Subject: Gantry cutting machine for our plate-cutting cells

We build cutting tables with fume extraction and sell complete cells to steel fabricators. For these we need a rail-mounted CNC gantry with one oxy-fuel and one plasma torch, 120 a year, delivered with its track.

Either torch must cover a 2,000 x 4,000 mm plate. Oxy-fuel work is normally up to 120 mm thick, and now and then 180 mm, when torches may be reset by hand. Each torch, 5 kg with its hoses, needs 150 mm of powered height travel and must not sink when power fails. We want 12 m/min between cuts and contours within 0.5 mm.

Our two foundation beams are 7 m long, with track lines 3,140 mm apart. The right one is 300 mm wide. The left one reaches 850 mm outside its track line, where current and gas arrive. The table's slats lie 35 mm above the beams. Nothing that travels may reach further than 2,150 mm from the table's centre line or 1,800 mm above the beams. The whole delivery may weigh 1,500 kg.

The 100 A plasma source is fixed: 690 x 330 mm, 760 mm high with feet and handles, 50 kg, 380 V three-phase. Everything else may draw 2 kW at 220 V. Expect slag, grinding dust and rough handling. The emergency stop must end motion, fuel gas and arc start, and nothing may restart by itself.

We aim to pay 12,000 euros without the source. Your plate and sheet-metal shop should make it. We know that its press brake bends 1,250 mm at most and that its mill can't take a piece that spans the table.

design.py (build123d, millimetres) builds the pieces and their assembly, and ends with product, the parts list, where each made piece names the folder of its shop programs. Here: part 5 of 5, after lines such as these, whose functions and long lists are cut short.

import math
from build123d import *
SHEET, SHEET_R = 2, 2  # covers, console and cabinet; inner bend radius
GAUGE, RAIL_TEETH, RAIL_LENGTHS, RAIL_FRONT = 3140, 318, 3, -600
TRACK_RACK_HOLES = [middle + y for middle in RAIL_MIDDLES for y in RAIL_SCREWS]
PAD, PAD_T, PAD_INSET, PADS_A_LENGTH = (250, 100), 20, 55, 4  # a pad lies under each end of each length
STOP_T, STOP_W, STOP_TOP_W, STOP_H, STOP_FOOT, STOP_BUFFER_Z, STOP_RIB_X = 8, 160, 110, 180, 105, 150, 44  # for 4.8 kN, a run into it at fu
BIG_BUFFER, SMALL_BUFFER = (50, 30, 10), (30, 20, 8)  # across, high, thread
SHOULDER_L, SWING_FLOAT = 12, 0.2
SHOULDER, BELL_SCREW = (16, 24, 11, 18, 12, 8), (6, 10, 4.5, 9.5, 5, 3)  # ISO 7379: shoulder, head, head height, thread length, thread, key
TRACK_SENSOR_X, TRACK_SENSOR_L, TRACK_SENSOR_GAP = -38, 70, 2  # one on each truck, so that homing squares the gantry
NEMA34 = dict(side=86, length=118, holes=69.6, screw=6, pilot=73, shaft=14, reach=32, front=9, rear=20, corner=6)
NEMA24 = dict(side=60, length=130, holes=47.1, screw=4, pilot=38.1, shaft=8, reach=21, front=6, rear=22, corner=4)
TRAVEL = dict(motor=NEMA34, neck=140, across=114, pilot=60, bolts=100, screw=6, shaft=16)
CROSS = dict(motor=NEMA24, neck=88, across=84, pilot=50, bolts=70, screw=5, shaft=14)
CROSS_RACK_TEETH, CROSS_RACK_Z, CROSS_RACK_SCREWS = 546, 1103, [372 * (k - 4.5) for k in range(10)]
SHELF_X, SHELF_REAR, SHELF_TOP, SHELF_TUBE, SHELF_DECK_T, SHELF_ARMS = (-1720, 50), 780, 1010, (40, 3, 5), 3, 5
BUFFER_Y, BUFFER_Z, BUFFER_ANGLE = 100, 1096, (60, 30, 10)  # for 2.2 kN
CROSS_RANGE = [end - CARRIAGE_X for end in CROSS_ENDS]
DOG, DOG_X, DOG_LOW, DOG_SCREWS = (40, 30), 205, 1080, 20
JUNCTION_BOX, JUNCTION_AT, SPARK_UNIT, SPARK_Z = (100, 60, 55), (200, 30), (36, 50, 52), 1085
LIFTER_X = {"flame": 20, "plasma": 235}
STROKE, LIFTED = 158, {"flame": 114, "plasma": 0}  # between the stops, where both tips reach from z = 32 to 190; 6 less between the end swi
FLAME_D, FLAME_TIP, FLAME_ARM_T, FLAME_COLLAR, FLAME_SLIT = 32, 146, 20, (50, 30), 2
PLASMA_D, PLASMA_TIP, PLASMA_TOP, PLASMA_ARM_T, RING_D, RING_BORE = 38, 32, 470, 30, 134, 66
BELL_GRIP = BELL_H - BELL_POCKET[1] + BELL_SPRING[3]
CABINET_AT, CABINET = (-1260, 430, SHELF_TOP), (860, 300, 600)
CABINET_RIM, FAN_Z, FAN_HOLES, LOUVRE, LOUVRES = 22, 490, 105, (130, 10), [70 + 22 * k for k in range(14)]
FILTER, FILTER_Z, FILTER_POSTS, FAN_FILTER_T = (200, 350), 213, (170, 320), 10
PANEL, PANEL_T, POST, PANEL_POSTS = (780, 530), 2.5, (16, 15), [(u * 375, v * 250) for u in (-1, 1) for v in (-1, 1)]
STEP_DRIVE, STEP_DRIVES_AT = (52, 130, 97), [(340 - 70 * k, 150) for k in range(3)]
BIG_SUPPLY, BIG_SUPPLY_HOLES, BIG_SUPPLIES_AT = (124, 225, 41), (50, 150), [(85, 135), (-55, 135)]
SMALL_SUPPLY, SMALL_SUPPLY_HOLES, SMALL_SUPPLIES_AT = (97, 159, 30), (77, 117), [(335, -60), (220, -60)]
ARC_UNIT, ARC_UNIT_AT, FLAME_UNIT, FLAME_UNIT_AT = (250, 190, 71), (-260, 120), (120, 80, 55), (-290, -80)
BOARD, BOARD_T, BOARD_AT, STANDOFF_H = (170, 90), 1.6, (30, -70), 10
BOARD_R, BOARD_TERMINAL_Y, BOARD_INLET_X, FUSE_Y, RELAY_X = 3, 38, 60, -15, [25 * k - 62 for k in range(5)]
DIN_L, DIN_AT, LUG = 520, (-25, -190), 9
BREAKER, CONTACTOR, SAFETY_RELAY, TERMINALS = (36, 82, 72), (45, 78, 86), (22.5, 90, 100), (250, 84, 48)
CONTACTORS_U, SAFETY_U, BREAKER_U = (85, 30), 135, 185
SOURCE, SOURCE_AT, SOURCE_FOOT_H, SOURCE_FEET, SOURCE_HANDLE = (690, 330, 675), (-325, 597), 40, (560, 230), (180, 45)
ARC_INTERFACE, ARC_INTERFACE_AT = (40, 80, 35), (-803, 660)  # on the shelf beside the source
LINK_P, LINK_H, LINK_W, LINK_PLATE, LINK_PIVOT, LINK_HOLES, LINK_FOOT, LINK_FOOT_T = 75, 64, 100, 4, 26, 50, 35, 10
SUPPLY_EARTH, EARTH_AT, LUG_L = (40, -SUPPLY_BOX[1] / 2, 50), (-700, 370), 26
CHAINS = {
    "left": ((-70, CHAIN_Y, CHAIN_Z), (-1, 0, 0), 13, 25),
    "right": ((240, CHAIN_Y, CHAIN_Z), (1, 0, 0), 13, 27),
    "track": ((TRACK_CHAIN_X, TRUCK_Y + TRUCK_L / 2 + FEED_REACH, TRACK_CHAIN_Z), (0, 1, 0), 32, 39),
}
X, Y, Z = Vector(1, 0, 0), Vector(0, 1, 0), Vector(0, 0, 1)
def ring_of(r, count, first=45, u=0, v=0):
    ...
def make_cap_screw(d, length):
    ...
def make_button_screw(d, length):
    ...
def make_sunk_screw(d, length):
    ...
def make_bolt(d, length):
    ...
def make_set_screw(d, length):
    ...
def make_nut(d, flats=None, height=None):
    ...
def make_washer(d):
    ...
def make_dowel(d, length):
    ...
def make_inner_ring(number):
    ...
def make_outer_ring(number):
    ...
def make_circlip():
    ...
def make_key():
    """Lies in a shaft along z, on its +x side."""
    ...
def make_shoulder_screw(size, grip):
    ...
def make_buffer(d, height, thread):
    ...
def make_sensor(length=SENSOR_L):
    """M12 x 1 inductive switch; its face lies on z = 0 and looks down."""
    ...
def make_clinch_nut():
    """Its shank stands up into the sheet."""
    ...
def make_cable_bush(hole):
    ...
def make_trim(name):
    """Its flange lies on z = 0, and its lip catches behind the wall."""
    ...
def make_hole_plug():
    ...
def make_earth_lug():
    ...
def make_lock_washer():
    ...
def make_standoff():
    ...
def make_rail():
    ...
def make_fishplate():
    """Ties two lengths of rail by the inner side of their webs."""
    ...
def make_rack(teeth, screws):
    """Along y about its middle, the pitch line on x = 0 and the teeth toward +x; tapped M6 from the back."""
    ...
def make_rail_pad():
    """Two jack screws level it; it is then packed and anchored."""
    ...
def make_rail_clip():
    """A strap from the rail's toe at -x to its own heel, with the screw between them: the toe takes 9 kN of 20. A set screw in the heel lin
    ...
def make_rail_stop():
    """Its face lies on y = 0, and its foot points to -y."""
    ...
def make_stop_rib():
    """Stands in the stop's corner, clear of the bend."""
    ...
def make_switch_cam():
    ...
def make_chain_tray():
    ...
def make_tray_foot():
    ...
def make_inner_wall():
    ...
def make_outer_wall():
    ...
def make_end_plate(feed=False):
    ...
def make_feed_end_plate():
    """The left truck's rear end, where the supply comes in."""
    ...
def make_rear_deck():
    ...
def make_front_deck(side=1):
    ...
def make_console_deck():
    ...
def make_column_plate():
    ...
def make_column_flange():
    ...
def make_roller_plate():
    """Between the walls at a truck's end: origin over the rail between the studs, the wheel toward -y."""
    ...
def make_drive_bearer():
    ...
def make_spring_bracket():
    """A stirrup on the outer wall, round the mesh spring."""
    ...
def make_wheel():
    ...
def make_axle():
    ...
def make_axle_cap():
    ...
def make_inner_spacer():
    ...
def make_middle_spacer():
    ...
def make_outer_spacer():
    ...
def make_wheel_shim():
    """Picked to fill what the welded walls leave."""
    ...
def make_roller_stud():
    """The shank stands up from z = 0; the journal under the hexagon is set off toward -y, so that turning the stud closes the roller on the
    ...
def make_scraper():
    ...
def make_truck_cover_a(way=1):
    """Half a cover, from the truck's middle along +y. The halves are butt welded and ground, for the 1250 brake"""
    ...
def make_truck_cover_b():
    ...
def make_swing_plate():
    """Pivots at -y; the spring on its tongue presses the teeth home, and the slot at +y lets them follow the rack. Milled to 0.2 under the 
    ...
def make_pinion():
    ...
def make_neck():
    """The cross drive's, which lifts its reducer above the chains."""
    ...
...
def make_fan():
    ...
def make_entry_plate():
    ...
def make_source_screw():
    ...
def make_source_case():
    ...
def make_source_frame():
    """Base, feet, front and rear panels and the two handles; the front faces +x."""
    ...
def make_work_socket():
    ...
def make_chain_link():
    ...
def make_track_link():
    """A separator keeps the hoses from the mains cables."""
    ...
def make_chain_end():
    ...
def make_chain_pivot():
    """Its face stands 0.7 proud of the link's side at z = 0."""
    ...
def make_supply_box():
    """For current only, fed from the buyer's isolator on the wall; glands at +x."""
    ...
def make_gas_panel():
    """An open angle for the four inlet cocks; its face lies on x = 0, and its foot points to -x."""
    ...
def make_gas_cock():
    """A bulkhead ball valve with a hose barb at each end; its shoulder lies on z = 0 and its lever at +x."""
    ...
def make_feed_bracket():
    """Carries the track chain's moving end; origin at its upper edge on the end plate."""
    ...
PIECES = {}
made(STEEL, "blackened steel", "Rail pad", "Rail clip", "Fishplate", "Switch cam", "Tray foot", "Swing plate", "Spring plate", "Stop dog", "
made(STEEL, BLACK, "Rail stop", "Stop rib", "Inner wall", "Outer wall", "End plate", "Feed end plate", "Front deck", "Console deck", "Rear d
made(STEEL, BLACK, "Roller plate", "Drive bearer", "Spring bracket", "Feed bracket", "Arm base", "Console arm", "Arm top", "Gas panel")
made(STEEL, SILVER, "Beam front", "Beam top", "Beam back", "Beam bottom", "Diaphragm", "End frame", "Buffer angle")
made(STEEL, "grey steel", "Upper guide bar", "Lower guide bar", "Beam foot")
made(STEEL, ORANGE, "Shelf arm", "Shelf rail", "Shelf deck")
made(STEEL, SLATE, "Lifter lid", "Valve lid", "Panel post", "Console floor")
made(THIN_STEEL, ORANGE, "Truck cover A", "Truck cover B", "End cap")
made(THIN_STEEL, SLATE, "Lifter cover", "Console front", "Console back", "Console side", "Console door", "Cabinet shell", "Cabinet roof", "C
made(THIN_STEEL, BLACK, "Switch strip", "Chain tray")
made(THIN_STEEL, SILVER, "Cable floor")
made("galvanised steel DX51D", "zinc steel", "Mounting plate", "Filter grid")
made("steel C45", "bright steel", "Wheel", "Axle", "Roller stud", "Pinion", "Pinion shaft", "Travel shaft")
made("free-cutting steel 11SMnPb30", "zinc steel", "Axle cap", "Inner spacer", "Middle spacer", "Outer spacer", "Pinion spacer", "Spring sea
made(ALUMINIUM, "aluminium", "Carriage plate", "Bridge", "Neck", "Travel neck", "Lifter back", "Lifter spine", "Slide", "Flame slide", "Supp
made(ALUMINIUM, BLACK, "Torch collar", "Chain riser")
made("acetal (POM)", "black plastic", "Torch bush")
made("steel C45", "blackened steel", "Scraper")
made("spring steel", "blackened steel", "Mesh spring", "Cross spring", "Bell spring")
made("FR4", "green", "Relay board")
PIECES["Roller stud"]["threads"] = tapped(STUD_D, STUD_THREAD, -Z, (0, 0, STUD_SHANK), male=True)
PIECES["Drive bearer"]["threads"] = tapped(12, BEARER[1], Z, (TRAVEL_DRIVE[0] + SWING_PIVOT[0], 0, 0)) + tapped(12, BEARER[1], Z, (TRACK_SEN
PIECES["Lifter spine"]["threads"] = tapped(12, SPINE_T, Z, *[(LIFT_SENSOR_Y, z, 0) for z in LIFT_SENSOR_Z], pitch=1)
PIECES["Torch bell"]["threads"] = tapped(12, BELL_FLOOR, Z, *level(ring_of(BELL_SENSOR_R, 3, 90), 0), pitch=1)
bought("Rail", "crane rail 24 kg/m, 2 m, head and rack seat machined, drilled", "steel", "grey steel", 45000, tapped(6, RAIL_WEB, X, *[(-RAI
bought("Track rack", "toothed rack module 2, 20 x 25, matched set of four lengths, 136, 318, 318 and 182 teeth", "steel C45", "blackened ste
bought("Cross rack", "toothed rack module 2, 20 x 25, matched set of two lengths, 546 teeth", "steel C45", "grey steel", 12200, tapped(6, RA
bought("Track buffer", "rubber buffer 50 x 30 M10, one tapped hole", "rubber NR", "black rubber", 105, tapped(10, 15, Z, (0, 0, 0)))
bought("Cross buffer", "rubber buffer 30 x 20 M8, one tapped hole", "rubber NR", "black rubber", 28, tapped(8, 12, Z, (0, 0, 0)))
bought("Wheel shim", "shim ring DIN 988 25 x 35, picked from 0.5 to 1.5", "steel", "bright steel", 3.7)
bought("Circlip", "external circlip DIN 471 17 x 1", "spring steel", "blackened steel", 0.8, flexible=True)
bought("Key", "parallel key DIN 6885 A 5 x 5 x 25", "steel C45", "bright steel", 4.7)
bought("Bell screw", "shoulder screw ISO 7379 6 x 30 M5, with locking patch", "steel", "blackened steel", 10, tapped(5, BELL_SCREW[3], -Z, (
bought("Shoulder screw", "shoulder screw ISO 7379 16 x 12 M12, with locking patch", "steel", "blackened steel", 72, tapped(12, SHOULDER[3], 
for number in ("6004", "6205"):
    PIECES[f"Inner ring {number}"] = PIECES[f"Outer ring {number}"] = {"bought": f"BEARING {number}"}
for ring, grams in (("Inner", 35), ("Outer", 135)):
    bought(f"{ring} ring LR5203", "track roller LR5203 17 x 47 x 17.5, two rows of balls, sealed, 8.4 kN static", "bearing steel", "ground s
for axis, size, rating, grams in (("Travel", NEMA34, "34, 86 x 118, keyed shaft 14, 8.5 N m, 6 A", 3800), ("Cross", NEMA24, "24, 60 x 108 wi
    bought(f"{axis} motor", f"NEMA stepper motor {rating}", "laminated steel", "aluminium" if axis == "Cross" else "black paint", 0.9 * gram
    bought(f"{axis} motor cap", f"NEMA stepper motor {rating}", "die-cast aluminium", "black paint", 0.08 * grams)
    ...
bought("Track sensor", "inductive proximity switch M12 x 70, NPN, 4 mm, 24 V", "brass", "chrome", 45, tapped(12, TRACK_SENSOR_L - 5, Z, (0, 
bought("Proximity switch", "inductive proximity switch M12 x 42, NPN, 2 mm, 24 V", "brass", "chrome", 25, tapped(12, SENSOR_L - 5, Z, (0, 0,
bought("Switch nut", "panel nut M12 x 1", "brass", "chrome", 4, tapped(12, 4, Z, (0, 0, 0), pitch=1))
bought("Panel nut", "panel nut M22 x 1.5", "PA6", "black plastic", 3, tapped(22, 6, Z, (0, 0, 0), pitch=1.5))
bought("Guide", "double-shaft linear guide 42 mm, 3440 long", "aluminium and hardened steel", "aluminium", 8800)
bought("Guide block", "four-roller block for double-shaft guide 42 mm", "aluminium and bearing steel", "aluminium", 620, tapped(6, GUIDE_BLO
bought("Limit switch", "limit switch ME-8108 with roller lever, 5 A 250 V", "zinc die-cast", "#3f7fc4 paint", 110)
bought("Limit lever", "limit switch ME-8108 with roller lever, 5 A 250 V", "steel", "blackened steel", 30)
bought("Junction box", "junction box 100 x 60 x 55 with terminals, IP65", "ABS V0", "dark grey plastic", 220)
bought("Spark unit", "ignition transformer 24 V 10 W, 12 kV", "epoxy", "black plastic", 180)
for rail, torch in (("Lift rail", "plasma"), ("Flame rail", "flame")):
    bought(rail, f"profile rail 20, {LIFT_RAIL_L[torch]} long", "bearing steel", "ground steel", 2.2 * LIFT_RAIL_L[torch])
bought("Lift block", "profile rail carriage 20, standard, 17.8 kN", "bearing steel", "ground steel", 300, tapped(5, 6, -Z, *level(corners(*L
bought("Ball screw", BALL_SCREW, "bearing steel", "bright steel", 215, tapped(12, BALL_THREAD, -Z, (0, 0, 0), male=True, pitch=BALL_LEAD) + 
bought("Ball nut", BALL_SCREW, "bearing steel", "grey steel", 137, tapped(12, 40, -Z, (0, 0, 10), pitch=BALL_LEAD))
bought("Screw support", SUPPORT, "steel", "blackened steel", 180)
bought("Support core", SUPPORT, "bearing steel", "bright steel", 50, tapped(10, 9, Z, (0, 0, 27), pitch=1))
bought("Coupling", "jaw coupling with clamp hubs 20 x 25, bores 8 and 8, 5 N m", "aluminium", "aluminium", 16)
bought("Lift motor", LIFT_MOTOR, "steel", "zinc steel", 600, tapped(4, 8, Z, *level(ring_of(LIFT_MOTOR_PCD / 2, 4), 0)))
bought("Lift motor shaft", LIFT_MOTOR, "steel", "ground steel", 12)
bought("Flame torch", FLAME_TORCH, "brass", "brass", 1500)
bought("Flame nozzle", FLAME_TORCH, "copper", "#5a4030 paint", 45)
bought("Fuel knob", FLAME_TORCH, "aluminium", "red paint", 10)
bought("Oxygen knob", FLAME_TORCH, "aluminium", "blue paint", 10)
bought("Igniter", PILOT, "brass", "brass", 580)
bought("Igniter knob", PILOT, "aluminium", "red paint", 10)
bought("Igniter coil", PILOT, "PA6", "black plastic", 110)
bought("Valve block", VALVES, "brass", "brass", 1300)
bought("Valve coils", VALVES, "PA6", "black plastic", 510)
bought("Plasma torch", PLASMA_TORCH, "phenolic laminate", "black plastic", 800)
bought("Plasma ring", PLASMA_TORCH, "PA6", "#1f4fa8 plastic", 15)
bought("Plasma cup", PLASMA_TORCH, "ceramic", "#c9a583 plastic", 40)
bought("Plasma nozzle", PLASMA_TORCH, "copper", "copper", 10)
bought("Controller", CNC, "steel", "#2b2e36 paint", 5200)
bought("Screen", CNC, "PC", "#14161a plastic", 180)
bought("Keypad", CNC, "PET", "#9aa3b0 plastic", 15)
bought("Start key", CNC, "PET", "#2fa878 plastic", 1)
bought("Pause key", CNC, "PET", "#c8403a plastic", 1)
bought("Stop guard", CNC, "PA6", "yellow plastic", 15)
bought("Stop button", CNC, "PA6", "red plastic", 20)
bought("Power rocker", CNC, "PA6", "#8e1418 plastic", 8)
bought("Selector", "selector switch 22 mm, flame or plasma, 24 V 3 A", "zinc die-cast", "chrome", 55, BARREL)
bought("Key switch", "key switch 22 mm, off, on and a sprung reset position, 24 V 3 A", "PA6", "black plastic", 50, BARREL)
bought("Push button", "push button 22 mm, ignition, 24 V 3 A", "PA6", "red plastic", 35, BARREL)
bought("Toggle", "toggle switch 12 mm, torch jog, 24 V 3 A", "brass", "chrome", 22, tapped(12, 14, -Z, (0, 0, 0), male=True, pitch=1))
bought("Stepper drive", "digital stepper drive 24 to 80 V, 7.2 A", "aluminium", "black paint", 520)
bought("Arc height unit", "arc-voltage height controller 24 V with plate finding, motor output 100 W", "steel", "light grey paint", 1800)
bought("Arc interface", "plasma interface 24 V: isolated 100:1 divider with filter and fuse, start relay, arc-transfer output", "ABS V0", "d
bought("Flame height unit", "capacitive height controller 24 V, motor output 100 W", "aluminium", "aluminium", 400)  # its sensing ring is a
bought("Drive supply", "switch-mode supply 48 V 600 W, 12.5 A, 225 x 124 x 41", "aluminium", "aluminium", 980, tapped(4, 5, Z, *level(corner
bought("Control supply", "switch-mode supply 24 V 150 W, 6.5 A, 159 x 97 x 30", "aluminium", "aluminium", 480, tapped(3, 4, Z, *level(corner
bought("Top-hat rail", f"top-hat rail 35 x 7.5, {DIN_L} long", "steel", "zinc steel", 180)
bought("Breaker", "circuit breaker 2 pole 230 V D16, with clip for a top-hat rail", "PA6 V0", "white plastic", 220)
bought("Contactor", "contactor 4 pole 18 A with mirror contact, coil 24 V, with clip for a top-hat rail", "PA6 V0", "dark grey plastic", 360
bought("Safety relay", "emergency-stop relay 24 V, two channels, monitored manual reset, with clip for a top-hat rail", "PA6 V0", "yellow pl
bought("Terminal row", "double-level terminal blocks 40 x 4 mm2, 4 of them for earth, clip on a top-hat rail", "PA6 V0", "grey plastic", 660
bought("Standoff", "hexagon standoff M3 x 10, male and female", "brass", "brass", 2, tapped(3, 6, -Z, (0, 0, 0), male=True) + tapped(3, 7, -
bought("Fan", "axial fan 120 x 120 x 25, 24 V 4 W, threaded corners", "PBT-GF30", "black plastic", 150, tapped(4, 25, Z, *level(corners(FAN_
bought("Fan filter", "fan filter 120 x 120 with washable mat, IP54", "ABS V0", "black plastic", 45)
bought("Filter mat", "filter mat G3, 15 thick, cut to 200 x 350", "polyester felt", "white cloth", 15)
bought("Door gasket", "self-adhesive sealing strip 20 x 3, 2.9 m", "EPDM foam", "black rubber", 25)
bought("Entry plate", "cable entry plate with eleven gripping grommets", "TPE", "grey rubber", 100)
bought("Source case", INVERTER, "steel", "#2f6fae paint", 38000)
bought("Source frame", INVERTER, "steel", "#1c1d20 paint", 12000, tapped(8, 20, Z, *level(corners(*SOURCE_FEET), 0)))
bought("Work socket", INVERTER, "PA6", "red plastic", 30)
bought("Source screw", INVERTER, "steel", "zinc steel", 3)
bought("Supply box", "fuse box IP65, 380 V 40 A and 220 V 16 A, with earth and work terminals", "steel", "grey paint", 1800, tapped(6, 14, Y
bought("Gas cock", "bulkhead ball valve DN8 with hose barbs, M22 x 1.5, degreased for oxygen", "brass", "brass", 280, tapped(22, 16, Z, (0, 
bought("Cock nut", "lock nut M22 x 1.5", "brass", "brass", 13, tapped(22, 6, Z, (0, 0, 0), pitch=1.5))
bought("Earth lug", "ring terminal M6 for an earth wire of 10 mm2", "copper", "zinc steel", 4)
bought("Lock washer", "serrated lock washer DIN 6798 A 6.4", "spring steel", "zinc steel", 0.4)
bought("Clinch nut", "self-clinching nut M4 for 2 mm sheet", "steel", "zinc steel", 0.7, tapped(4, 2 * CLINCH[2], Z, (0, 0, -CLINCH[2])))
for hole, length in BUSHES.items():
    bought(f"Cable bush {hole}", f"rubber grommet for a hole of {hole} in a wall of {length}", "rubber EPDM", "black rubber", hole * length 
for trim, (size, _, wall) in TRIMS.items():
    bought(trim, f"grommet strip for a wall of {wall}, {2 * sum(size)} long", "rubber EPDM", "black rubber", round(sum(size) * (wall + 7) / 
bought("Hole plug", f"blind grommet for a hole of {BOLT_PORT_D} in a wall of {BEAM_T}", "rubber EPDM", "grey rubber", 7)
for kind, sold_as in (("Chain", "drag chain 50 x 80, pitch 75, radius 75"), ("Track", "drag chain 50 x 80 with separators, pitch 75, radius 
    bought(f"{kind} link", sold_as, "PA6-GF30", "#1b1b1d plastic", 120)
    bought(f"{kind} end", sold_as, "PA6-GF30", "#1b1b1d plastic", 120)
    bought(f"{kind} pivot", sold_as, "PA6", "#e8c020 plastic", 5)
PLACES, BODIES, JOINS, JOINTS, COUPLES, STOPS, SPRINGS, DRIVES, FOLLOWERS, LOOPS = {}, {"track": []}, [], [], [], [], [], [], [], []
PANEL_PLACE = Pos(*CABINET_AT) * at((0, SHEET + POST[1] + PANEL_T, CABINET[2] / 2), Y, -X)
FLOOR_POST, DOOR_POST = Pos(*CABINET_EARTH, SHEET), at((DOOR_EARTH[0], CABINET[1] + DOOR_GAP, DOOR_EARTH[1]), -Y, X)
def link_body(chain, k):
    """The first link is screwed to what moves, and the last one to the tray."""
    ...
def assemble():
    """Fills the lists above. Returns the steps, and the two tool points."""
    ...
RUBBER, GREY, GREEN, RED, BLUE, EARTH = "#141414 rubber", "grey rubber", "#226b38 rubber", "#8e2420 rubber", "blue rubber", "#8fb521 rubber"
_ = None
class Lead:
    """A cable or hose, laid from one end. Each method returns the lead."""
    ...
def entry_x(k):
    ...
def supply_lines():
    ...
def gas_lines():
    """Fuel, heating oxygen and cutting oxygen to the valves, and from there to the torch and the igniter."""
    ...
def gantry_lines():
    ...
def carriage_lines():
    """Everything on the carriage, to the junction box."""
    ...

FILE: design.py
def cabinet_wires():
    """Each lead rises from a terminal, crosses the mounting plate and comes down on another."""

    def on_rail(u, size, s):
        return (u, DIN_AT[1] + s * 0.39 * size[1], 4 + 0.7 * size[2])

    def on_step(size, spot, u):
        return (spot[0] + u, spot[1] - size[1] / 2 + 8, size[2] / 2)

    def on_lid(size, spot, u, v):
        return (spot[0] + u, spot[1] + v, size[2])

    def row(k, u=0, s=1):
        return on_rail(CABINET_AT[0] - entry_x(k) + u, TERMINALS, s)

    def board(u, v):
        return (BOARD_AT[0] + u, BOARD_AT[1] + v, STANDOFF_H + BOARD_T)

    def pole(k, u, s):
        return on_rail(CONTACTORS_U[k] + u, CONTACTOR, s)

    def guard(u, s):
        return on_rail(SAFETY_U + u, SAFETY_RELAY, s)

    def console(u):
        return row(2, u, -1)

    big, small, units = BIG_SUPPLIES_AT, SMALL_SUPPLIES_AT, [(ARC_UNIT, ARC_UNIT_AT), (FLAME_UNIT, FLAME_UNIT_AT)]
    mains = [(row(0), on_rail(BREAKER_U, BREAKER, -1)), (on_rail(BREAKER_U + 9, BREAKER, 1), on_step(SMALL_SUPPLY, small[0], 30))]
    mains += [(on_rail(BREAKER_U - 9, BREAKER, 1), pole(0, 6, -1)), (pole(0, 6, 1), pole(1, 6, -1)), (pole(1, 17, 1), on_step(SMALL_SUPPLY, small[1], 30))]
    mains += [(pole(1, u, 1), on_step(BIG_SUPPLY, spot, 45)) for u, spot in zip((6, -6), big)]
    pairs = [(on_step(SMALL_SUPPLY, small[0], 0), console(0)), (on_step(SMALL_SUPPLY, small[0], 15), guard(7, 1))]  # controller and safety relay
    pairs += [(console(6), guard(7, -1)), (guard(-7, -1), console(12))]  # stop button and key switch in; the stop's report out
    pairs += [(guard(-7 * k, 1), pole(k, 17, -1)) for k in range(2)] + [(pole(k, -6, -1), guard(-7 * k, 1)) for k in range(2)]  # coils; mirror contacts
    pairs += [(on_step(SMALL_SUPPLY, small[0], -15), pole(0, -17, -1)), (pole(0, -17, 1), pole(1, -17, -1)), (pole(1, -17, 1), board(BOARD_INLET_X + 3, -BOARD_TERMINAL_Y))]
    pairs += [(row(k), console(-6)) for k in (3, 4, 5, 10)]  # track and limit switches
    for k, (spot, entry) in enumerate(zip(STEP_DRIVES_AT, (1, 6, 7))):  # each drive: 48 V, its motor, step and direction
        pairs += [(on_step(BIG_SUPPLY, big[k // 2], -15 * k), on_lid(STEP_DRIVE, spot, -10, -50)), (on_lid(STEP_DRIVE, spot, -10, -20), row(entry)), (row(2, 6 * k - 6), on_lid(STEP_DRIVE, spot, -10, 45))]
    pairs += [(board(u + 3, -BOARD_TERMINAL_Y), console(-12 - 6 * k)) for k, u in enumerate(RELAY_X)]  # the relays' inputs
    pairs += [(board(u + 3, BOARD_TERMINAL_Y), row(8, -6 * k) if k < 4 else row(9)) for k, u in enumerate(RELAY_X)]  # valves, igniter and arc start
    for k, unit in enumerate(units):  # each height unit: 24 V; its motor and switches; up, down and automatic in, and its reports out
        pairs += [(on_step(SMALL_SUPPLY, small[1], -15 * k), on_lid(*unit, 40, -30)), (on_lid(*unit, 0, -30), row(8, 6 + 6 * k)), (on_lid(*unit, 20, -30), row(2, -12 - 6 * k))]
    pairs += [(row(9, -6), on_lid(*units[0], -40, -30))]  # divided arc voltage and arc transfer
    panel, leads = Plane(PANEL_PLACE), []
    for k, (a, b) in enumerate(mains + pairs):
        path = [panel.from_local_coords(p) for p in (a, (*a[:2], 120 + 3 * k), (*b[:2], 120 + 3 * k), b)]
        leads.append(Lead(3, RED if k < len(mains) else BLUE, "gantry", path[0], Y).run(*path[1:]))
    fan = Vector(CABINET_AT) + Vector(SHEET + FAN_FILTER_T + 25 - CABINET[0] / 2, CABINET[1] / 2, FAN_Z)
    for k, post in enumerate((FLOOR_POST, DOOR_POST)):  # earth of the shell, and of the door with slack to set it down
        lug, start = (Pos(*CABINET_AT) * post * Pos(LUG_L, 0, POST[1] + 3.6)).position, panel.from_local_coords(on_rail(-22 - 12 * k, TERMINALS, -1))
        slack = [(_, _, start.Z + 330), (lug.X + 50, _, _), (_, _, lug.Z)] if k else [(_, _, lug.Z)]
        leads.append(Lead(5, EARTH, "gantry", start, Y).run((_, lug.Y, _), *slack, lug))
    return [*leads, Lead(4, BLUE, "gantry", panel.from_local_coords(on_step(SMALL_SUPPLY, small[0], -30)), Y).run((_, fan.Y, _), (_, _, fan.Z), fan)]


def cables():
    return [lead.entry for lead in (*supply_lines(), *gas_lines(), *gantry_lines(), *carriage_lines(), *cabinet_wires())]


# ---------------------------------------------------------------- Show
FRAME, DISC_R, STRAIGHT_CUT = 0.08, 350, 400
PLATE_TOP, FLAME_GAP, ARC_GAP = 45, 8, 3


def moved(x, y, flame, plasma, seconds=FRAME):
    pose = {"carriage": x, "gantry": y, "flame lift": flame, "plasma lift": plasma}
    for chain, move in (("left", x), ("right", -x), ("track", -y)):
        pose.update({link_body(chain, k): chain_turn(chain, k, move / (2 * LINK_P)) - chain_turn(chain, k) for k in range(1, CHAINS[chain][3] - 1)})
    return {"move": {joint: round(value, 4) for joint, value in pose.items()}, "seconds": seconds, "steady": True}


def show():
    up, down = [STROKE - LIFTED[torch] for torch in LIFTER_X], [PLATE_TOP + FLAME_GAP - FLAME_TIP, PLATE_TOP + ARC_GAP - PLASMA_TIP]
    poses = [moved(0, 0, *up, 0.5), *[moved(-STRAIGHT_CUT * k / 10, 0, *up) for k in range(1, 11)], moved(-STRAIGHT_CUT, 0, down[0], up[1], 0.4)]
    poses += [*[moved(-STRAIGHT_CUT * k / 10, 0, down[0], up[1]) for k in range(9, -1, -1)], moved(0, 0, up[0], down[1], 0.5)]
    return poses + [moved(x, y, up[0], down[1]) for x, y in ring_of(DISC_R, 54, -90 + 360 / 54, 0, DISC_R)] + [moved(0, 0, 0, 0, 0.4)]


def placed(piece, shape):
    return [place * shape for place in PLACES[piece]]


if __name__ == "__main__":
    order, tools = assemble()
    assembly = Compound(children=[
        *placed("Tray foot", make_tray_foot()),  # Tray foot
        *placed("Chain tray", make_chain_tray()),  # Chain tray
        *placed("Supply box", make_supply_box()),  # Supply box
        *placed("Earth lug", make_earth_lug()),  # Earth lug
        *placed("Lock washer", make_lock_washer()),  # Lock washer
        *placed("Gas panel", make_gas_panel()),  # Gas panel
        *placed("Gas cock", make_gas_cock()),  # Gas cock
        *placed("Cock nut", make_nut(22, 27, 6)),  # Cock nut
        *placed("Rail pad", make_rail_pad()),  # Rail pad
        *placed("Rail", make_rail()),  # Rail
        *placed("Fishplate", make_fishplate()),  # Fishplate
        *placed("Track rack", make_rack(RAIL_LENGTHS * RAIL_TEETH, TRACK_RACK_HOLES)),  # Track rack
        *placed("Switch cam", make_switch_cam()),  # Switch cam
        *placed("Rail clip", make_rail_clip()),  # Rail clip
        *placed("Rail stop", make_rail_stop()),  # Rail stop
        *placed("Stop rib", make_stop_rib()),  # Stop rib
        *placed("Track buffer", make_buffer(*BIG_BUFFER)),  # Track buffer
        *placed("Outer wall", make_outer_wall()),  # Outer wall
        *placed("Column plate", make_column_plate()),  # Column plate
        *placed("Drive bearer", make_drive_bearer()),  # Drive bearer
        *placed("Roller plate", make_roller_plate()),  # Roller plate
        *placed("Inner wall", make_inner_wall()),  # Inner wall
        *placed("Spring bracket", make_spring_bracket()),  # Spring bracket
        *placed("Console deck", make_console_deck()),  # Console deck
        *placed("Rear deck", make_rear_deck()),  # Rear deck
        *placed("End plate", make_end_plate()),  # End plate
        *placed("Feed end plate", make_feed_end_plate()),  # Feed end plate
        *placed("Column flange", make_column_flange()),  # Column flange
        *placed("Cable bush 50", make_cable_bush(50)),  # Cable bush 50
        *placed("Window trim", make_trim("Window trim")),  # Window trim
        *placed("Feed trim", make_trim("Feed trim")),  # Feed trim
        *placed("Scraper", make_scraper()),  # Scraper
        *placed("Roller stud", make_roller_stud()),  # Roller stud
        *placed("Inner ring LR5203", make_inner_ring("LR5203")),  # Inner ring LR5203
        *placed("Outer ring LR5203", make_outer_ring("LR5203")),  # Outer ring LR5203
        *placed("Circlip", make_circlip()),  # Circlip
        *placed("Wheel", make_wheel()),  # Wheel
        *placed("Inner ring 6205", make_inner_ring("6205")),  # Inner ring 6205
        *placed("Outer ring 6205", make_outer_ring("6205")),  # Outer ring 6205
        *placed("Middle spacer", make_middle_spacer()),  # Middle spacer
        *placed("Inner spacer", make_inner_spacer()),  # Inner spacer
        *placed("Outer spacer", make_outer_spacer()),  # Outer spacer
        *placed("Wheel shim", make_wheel_shim()),  # Wheel shim
        *placed("Axle", make_axle()),  # Axle
        *placed("Axle cap", make_axle_cap()),  # Axle cap
        *placed("Swing plate", make_swing_plate()),  # Swing plate
        *placed("Travel neck", make_travel_neck()),  # Travel neck
        *placed("Travel reducer", make_reducer(TRAVEL)),  # Travel reducer
        *placed("Travel reducer output", make_reducer_output(TRAVEL)),  # Travel reducer output
        *placed("Travel reducer input", make_reducer_input(NEMA34)),  # Travel reducer input
        *placed("Key", make_key()),  # Key
        *placed("Travel shaft", make_travel_shaft()),  # Travel shaft
        *placed("Pinion", make_pinion()),  # Pinion
        *placed("Travel motor", make_stepper(NEMA34)),  # Travel motor
        *placed("Travel motor cap", make_stepper_cap(NEMA34)),  # Travel motor cap
        *placed("Travel motor rotor", make_stepper_shaft(NEMA34)),  # Travel motor rotor
        *placed("Shoulder screw", make_shoulder_screw(SHOULDER, SHOULDER_L)),  # Shoulder screw
        *placed("Mesh spring", make_mesh_spring()),  # Mesh spring
        *placed("Spring seat", make_spring_seat()),  # Spring seat
        *placed("Track sensor", make_sensor(TRACK_SENSOR_L)),  # Track sensor
        *placed("Switch nut", make_nut(12, 17, 4)),  # Switch nut
        *placed("Feed bracket", make_feed_bracket()),  # Feed bracket
        *placed("Front deck", make_front_deck()),  # Front deck
        *placed("Beam bottom", make_beam_bottom()),  # Beam bottom
        *placed("Beam foot", make_beam_foot()),  # Beam foot
        *placed("Beam front", make_beam_front()),  # Beam front
        *placed("Diaphragm", make_diaphragm()),  # Diaphragm
        *placed("Cable floor", make_cable_floor()),  # Cable floor
        *placed("End frame", make_end_frame()),  # End frame
        *placed("Beam back", make_beam_back()),  # Beam back
        *placed("Beam top", make_beam_top()),  # Beam top
        *placed("Lower guide bar", make_lower_guide_bar()),  # Lower guide bar
        *placed("Upper guide bar", make_upper_guide_bar()),  # Upper guide bar
        *placed("Shelf arm", make_shelf_arm()),  # Shelf arm
        *placed("Shelf rail", make_shelf_rail()),  # Shelf rail
        *placed("Shelf deck", make_shelf_deck()),  # Shelf deck
        *placed("Buffer angle", make_buffer_angle()),  # Buffer angle
        *placed("Hole plug", make_hole_plug()),  # Hole plug
        *placed("Duct trim", make_trim("Duct trim")),  # Duct trim
        *placed("Hose trim", make_trim("Hose trim")),  # Hose trim
        *placed("Shelf trim", make_trim("Shelf trim")),  # Shelf trim
        *placed("Cabinet trim", make_trim("Cabinet trim")),  # Cabinet trim
        *placed("Source trim", make_trim("Source trim")),  # Source trim
        *placed("Guide", make_guide()),  # Guide
        *placed("Cross rack", make_rack(CROSS_RACK_TEETH, CROSS_RACK_SCREWS)),  # Cross rack
        *placed("Cross buffer", make_buffer(*SMALL_BUFFER)),  # Cross buffer
        *placed("Cable bush 18", make_cable_bush(18)),  # Cable bush 18
        *placed("Guide block", make_guide_block()),  # Guide block
        *placed("Carriage plate", make_carriage_plate()),  # Carriage plate
        *placed("Bridge", make_bridge()),  # Bridge
        *placed("Stop dog", make_stop_dog()),  # Stop dog
        *placed("Neck", make_neck()),  # Neck
        *placed("Inner ring 6004", make_inner_ring("6004")),  # Inner ring 6004
        *placed("Outer ring 6004", make_outer_ring("6004")),  # Outer ring 6004
        *placed("Cross reducer", make_reducer(CROSS)),  # Cross reducer
        *placed("Cross reducer output", make_reducer_output(CROSS)),  # Cross reducer output
        *placed("Cross reducer input", make_reducer_input(NEMA24)),  # Cross reducer input
        *placed("Pinion shaft", make_pinion_shaft()),  # Pinion shaft
        *placed("Pinion spacer", make_pinion_spacer()),  # Pinion spacer
        *placed("Cross motor", make_stepper(NEMA24)),  # Cross motor
        *placed("Cross motor cap", make_stepper_cap(NEMA24)),  # Cross motor cap
        *placed("Cross motor rotor", make_stepper_shaft(NEMA24)),  # Cross motor rotor
        *placed("Cross spring", make_cross_spring()),  # Cross spring
        *placed("Spring plate", make_spring_plate()),  # Spring plate
        *placed("Junction box", make_boxed_unit(JUNCTION_BOX)),  # Junction box
        *placed("Spark unit", make_boxed_unit(SPARK_UNIT)),  # Spark unit
        *placed("Limit switch", make_limit_switch()),  # Limit switch
        *placed("Limit lever", make_limit_lever()),  # Limit lever
        *placed("Lifter spine", make_lifter_spine()),  # Lifter spine
        *placed("Flame slide", make_flame_slide()),  # Flame slide
        *placed("Flame rail", make_lift_rail("flame")),  # Flame rail
        *placed("Slide", make_slide()),  # Slide
        *placed("Lift rail", make_lift_rail("plasma")),  # Lift rail
        *placed("Lift block", make_lift_block()),  # Lift block
        *placed("Nut bracket", make_nut_bracket()),  # Nut bracket
        *placed("Ball screw", make_ball_screw()),  # Ball screw
        *placed("Ball nut", make_ball_nut()),  # Ball nut
        *placed("Support plate", make_support_plate()),  # Support plate
        *placed("Screw support", make_screw_support()),  # Screw support
        *placed("Support core", make_support_core()),  # Support core
        *placed("Coupling", make_coupling()),  # Coupling
        *placed("Motor plate", make_motor_plate()),  # Motor plate
        *placed("Lift motor", make_lift_motor()),  # Lift motor
        *placed("Lift motor shaft", make_lift_motor_shaft()),  # Lift motor shaft
        *placed("Proximity switch", make_sensor()),  # Proximity switch
        *placed("Lifter back", make_lifter_back()),  # Lifter back
        *placed("Cable bush 25", make_cable_bush(25)),  # Cable bush 25
        *placed("Valve lid", make_valve_lid()),  # Valve lid
        *placed("Lifter cover", make_lifter_cover()),  # Lifter cover
        *placed("Lifter lid", make_lifter_lid()),  # Lifter lid
        *placed("Flame arm", make_flame_arm()),  # Flame arm
        *placed("Torch collar", make_torch_collar()),  # Torch collar
        *placed("Fuel knob", make_valve_knob()),  # Fuel knob
        *placed("Oxygen knob", make_valve_knob()),  # Oxygen knob
        *placed("Flame torch", make_flame_torch()),  # Flame torch
        *placed("Flame nozzle", make_flame_nozzle()),  # Flame nozzle
        *placed("Igniter", make_igniter()),  # Igniter
        *placed("Igniter coil", make_igniter_coil()),  # Igniter coil
        *placed("Igniter knob", make_valve_knob()),  # Igniter knob
        *placed("Valve block", make_valve_block()),  # Valve block
        *placed("Valve coils", make_valve_coils()),  # Valve coils
        *placed("Plasma arm", make_plasma_arm()),  # Plasma arm
        *placed("Torch bell", make_torch_bell()),  # Torch bell
        *placed("Bell spring", make_bell_spring()),  # Bell spring
        *placed("Bell screw", make_shoulder_screw(BELL_SCREW, BELL_GRIP)),  # Bell screw
        *placed("Torch bush", make_torch_bush()),  # Torch bush
        *placed("Plasma torch", make_plasma_torch()),  # Plasma torch
        *placed("Plasma ring", make_plasma_ring()),  # Plasma ring
        *placed("Plasma cup", make_plasma_cup()),  # Plasma cup
        *placed("Plasma nozzle", make_plasma_nozzle()),  # Plasma nozzle
        *placed("Cabinet shell", make_cabinet_shell()),  # Cabinet shell
        *placed("Panel post", make_panel_post()),  # Panel post
        *placed("Cabinet floor", make_cabinet_floor()),  # Cabinet floor
        *placed("Clinch nut", make_clinch_nut()),  # Clinch nut
        *placed("Door frame", make_door_frame()),  # Door frame
        *placed("Cabinet roof", make_cabinet_roof()),  # Cabinet roof
        *placed("Filter mat", make_filter_mat()),  # Filter mat
        *placed("Filter grid", make_filter_grid()),  # Filter grid
        *placed("Fan filter", make_fan_filter()),  # Fan filter
        *placed("Mounting plate", make_mounting_plate()),  # Mounting plate
        *placed("Stepper drive", make_boxed_unit(STEP_DRIVE, fins=9)),  # Stepper drive
        *placed("Arc height unit", make_boxed_unit(ARC_UNIT)),  # Arc height unit
        *placed("Flame height unit", make_boxed_unit(FLAME_UNIT)),  # Flame height unit
        *placed("Drive supply", make_power_supply(BIG_SUPPLY, BIG_SUPPLY_HOLES, 4)),  # Drive supply
        *placed("Control supply", make_power_supply(SMALL_SUPPLY, SMALL_SUPPLY_HOLES, 3)),  # Control supply
        *placed("Top-hat rail", make_din_rail()),  # Top-hat rail
        *placed("Terminal row", make_din_unit(TERMINALS, 40, levels=2)),  # Terminal row
        *placed("Contactor", make_din_unit(CONTACTOR, 4)),  # Contactor
        *placed("Safety relay", make_din_unit(SAFETY_RELAY, 3)),  # Safety relay
        *placed("Breaker", make_din_unit(BREAKER, 2)),  # Breaker
        *placed("Standoff", make_standoff()),  # Standoff
        *placed("Relay board", make_relay_board()),  # Relay board
        *placed("Entry plate", make_entry_plate()),  # Entry plate
        *placed("Fan", make_fan()),  # Fan
        *placed("Door gasket", make_door_gasket()),  # Door gasket
        *placed("Cabinet door", make_cabinet_door()),  # Cabinet door
        *placed("Source frame", make_source_frame()),  # Source frame

        *placed("Source case", make_source_case()),  # Source case
        *placed("Work socket", make_work_socket()),  # Work socket
        *placed("Source screw", make_source_screw()),  # Source screw
        *placed("Arc interface", make_boxed_unit(ARC_INTERFACE)),  # Arc interface
        *placed("Arm base", make_arm_base()),  # Arm base
        *placed("Console arm", make_console_arm()),  # Console arm
        *placed("Arm top", make_arm_top()),  # Arm top
        *placed("Console back", make_console_back()),  # Console back
        *placed("Console floor", make_console_floor()),  # Console floor
        *placed("Console front", make_console_front()),  # Console front
        *placed("Console side", make_console_side()),  # Console side
        *placed("Screen", make_screen()),  # Screen
        *placed("Keypad", make_keypad()),  # Keypad
        *placed("Start key", make_run_key()),  # Start key
        *placed("Pause key", make_run_key()),  # Pause key
        *placed("Power rocker", make_rocker()),  # Power rocker
        *placed("Controller", make_controller()),  # Controller
        *placed("Stop guard", make_stop_guard()),  # Stop guard
        *placed("Stop button", make_stop_button()),  # Stop button
        *placed("Switch strip", make_switch_strip()),  # Switch strip
        *placed("Selector", make_selector()),  # Selector
        *placed("Key switch", make_key_switch()),  # Key switch
        *placed("Push button", make_push_button()),  # Push button
        *placed("Toggle", make_toggle()),  # Toggle
        *placed("Panel nut", make_nut(22, 27, 6)),  # Panel nut
        *placed("Console door", make_console_door()),  # Console door
        *placed("Chain end", make_chain_end()),  # Chain end
        *placed("Chain riser", make_chain_riser()),  # Chain riser
        *placed("Chain link", make_chain_link()),  # Chain link
        *placed("Chain pivot", make_chain_pivot()),  # Chain pivot
        *placed("Track end", make_chain_end()),  # Track end
        *placed("Track link", make_track_link()),  # Track link
        *placed("Track pivot", make_chain_pivot()),  # Track pivot
        *placed("End cap", make_end_cap()),  # End cap
        *placed("Truck cover A", make_truck_cover_a()),  # Truck cover A
        *placed("Truck cover B", make_truck_cover_b()),  # Truck cover B
        *placed("Bolt M12x70", make_bolt(12, 70)),  # Bolt M12x70
        *placed("Bolt M16x40", make_bolt(16, 40)),  # Bolt M16x40
        *placed("Button screw M4x8", make_button_screw(4, 8)),  # Button screw M4x8
        *placed("Button screw M4x10", make_button_screw(4, 10)),  # Button screw M4x10
        *placed("Button screw M4x12", make_button_screw(4, 12)),  # Button screw M4x12
        *placed("Button screw M4x20", make_button_screw(4, 20)),  # Button screw M4x20
        *placed("Button screw M5x8", make_button_screw(5, 8)),  # Button screw M5x8
        *placed("Button screw M5x10", make_button_screw(5, 10)),  # Button screw M5x10
        *placed("Cap screw M3x5", make_cap_screw(3, 5)),  # Cap screw M3x5
        *placed("Cap screw M3x6", make_cap_screw(3, 6)),  # Cap screw M3x6
        *placed("Cap screw M4x6", make_cap_screw(4, 6)),  # Cap screw M4x6
        *placed("Cap screw M4x8", make_cap_screw(4, 8)),  # Cap screw M4x8
        *placed("Cap screw M4x10", make_cap_screw(4, 10)),  # Cap screw M4x10
        *placed("Cap screw M4x12", make_cap_screw(4, 12)),  # Cap screw M4x12
        *placed("Cap screw M4x16", make_cap_screw(4, 16)),  # Cap screw M4x16
        *placed("Cap screw M4x20", make_cap_screw(4, 20)),  # Cap screw M4x20
        *placed("Cap screw M4x30", make_cap_screw(4, 30)),  # Cap screw M4x30
        *placed("Cap screw M5x16", make_cap_screw(5, 16)),  # Cap screw M5x16
        *placed("Cap screw M5x20", make_cap_screw(5, 20)),  # Cap screw M5x20
        *placed("Cap screw M5x40", make_cap_screw(5, 40)),  # Cap screw M5x40
        *placed("Cap screw M5x70", make_cap_screw(5, 70)),  # Cap screw M5x70
        *placed("Cap screw M6x10", make_cap_screw(6, 10)),  # Cap screw M6x10
        *placed("Cap screw M6x12", make_cap_screw(6, 12)),  # Cap screw M6x12
        *placed("Cap screw M6x16", make_cap_screw(6, 16)),  # Cap screw M6x16
        *placed("Cap screw M6x20", make_cap_screw(6, 20)),  # Cap screw M6x20
        *placed("Cap screw M6x25", make_cap_screw(6, 25)),  # Cap screw M6x25
        *placed("Cap screw M6x30", make_cap_screw(6, 30)),  # Cap screw M6x30
        *placed("Cap screw M6x45", make_cap_screw(6, 45)),  # Cap screw M6x45
        *placed("Cap screw M6x50", make_cap_screw(6, 50)),  # Cap screw M6x50
        *placed("Cap screw M8x16", make_cap_screw(8, 16)),  # Cap screw M8x16
        *placed("Cap screw M8x20", make_cap_screw(8, 20)),  # Cap screw M8x20
        *placed("Cap screw M8x40", make_cap_screw(8, 40)),  # Cap screw M8x40
        *placed("Cap screw M8x50", make_cap_screw(8, 50)),  # Cap screw M8x50
        *placed("Cap screw M10x20", make_cap_screw(10, 20)),  # Cap screw M10x20
        *placed("Cap screw M12x25", make_cap_screw(12, 25)),  # Cap screw M12x25
        *placed("Cap screw M12x40", make_cap_screw(12, 40)),  # Cap screw M12x40
        *placed("Dowel 10x26", make_dowel(10, 26)),  # Dowel 10x26
        *placed("Dowel 12x30", make_dowel(12, 30)),  # Dowel 12x30
        *placed("Nut M3", make_nut(3)),  # Nut M3
        *placed("Nut M6", make_nut(6)),  # Nut M6
        *placed("Nut M12", make_nut(12)),  # Nut M12
        *placed("Nut M16", make_nut(16)),  # Nut M16
        *placed("Set screw M6x8", make_set_screw(6, 8)),  # Set screw M6x8
        *placed("Set screw M6x10", make_set_screw(6, 10)),  # Set screw M6x10
        *placed("Set screw M6x35", make_set_screw(6, 35)),  # Set screw M6x35
        *placed("Set screw M6x40", make_set_screw(6, 40)),  # Set screw M6x40
        *placed("Set screw M10x30", make_set_screw(10, 30)),  # Set screw M10x30
        *placed("Sunk screw M4x12", make_sunk_screw(4, 12)),  # Sunk screw M4x12
        *placed("Sunk screw M5x16", make_sunk_screw(5, 16)),  # Sunk screw M5x16
        *placed("Sunk screw M6x20", make_sunk_screw(6, 20)),  # Sunk screw M6x20
        *placed("Sunk screw M6x25", make_sunk_screw(6, 25)),  # Sunk screw M6x25
        *placed("Sunk screw M8x30", make_sunk_screw(8, 30)),  # Sunk screw M8x30
        *placed("Sunk screw M10x25", make_sunk_screw(10, 25)),  # Sunk screw M10x25
        *placed("Washer M16", make_washer(16)),  # Washer M16
    ])
    product = {
        "name": "CNC gantry plasma and oxy-fuel cutting machine",
        "yearly": 120,
        "pieces": PIECES,
        "bodies": BODIES,
        "joins": JOINS,
        "joints": JOINTS,
        "stops": STOPS,
        "loops": LOOPS,
        "couples": COUPLES,
        "followers": FOLLOWERS,
        "springs": SPRINGS,
        "drives": DRIVES,
        "tools": tools,
        # Current comes from the supply box, gas and air from the gas panel's cocks, all through the track chain:
        #   380 V 3~ 32 A, cable 18: plasma source; its torch lead (25) runs through the right chain, its work lead (14) back to the box.
        #   220 V 16 A with earth, cable 10: breaker, then the first 24 V supply, and through two contactors in series the other three supplies.
        #   48 V 12.5 A, first supply: two 7.2 A stepper drives; each feeds a travel motor (6 A) by a cable 9 down its column.
        #   48 V 12.5 A, second supply: one 7.2 A stepper drive; it feeds the cross motor (5 A) by a cable 9 in the left chain.
        #   24 V 6.5 A, first supply: controller (console cable 14), safety relay, switches and fan, and through both contactors the relay board.
        #   24 V 6.5 A, second supply: arc and flame height units; each drives a lift motor (2.1 A, 4.2 A peak, one at a time) by the loom 14 and a cable 6.
        #   Earth 10 mm2, wire 6: from the box's stud to a stud on the beam, so that no current passes the wheels. Cabinet and door: wires 5.
        # Step and direction come from the controller by the console cable, a channel for each motor. The steppers run open loop and have no brake.
        # The stop button's two contacts and the key switch hold the safety relay in (console cable). Either drops both contactors, and so all five motors, the gas and the arc start.
        # The relay stays out until the key is turned on to its sprung reset position with both mirror contacts closed; the controller has by then ended its program and cleared its outputs.
        # Controller inputs: the stop's report, two track switches (cables 5), two cross limit switches (cables 6), the strip's switches, and from the arc unit arc transferred and collision.
        # Controller outputs: five relays; up, down and automatic for each height unit, from the program or the toggles (console cable).
        # Height unit inputs: two end switches a lifter (wires 4, loom). The arc unit has the divided arc voltage and arc transfer too (cable 8), and the bell's three switches (wires 4, loom).
        # To pierce, it lowers the torch until the plate lifts the bell, and backs off to the set height; at any other time these switches mean a collision.
        # Relay board outputs, all 24 V: three gas valves (wires 5, loom), spark unit with the igniter's solenoid (wires 4, loom), the arc interface's start relay (cable 8).
        "cables": cables(),
        "order": order,
        "show": show(),
        "stands": False,
        "mounted": [name for name in BODIES["track"] if name.startswith(("Rail pad", "Tray foot", "Supply box", "Gas panel"))],
        "spec": {
            "grams": 1320000,
            "volts": 220,
            "watts": 2000,  # motion and control; the plasma source takes 18 kVA more at 380 V
            "work": [{"drive": lift, "by": "motor", "out": lift, "travel": STROKE - 6, "newtons": 50, "rated": 1100} for lift in ("flame lift", "plasma lift")],
            "loads": [
                {"on": "Rail stop-1", "newtons": 4800, "way": [0, -1, 0], "at": [-GAUGE / 2, RAIL_FRONT, PAD_T + STOP_BUFFER_Z]},
                {"on": "Buffer angle-2", "newtons": 2200, "way": [1, 0, 0], "at": [DOG_X + CROSS_RANGE[1] + DOG[0] / 2 + SMALL_BUFFER[1], BUFFER_Y, BUFFER_Z]},
                {"on": "Shelf deck-1", "newtons": 500, "at": [*SOURCE_AT, SHELF_TOP]},
                {"joint": "gantry", "newtons": 2000},
                {"joint": "carriage", "newtons": 530},
            ],
        },
    }
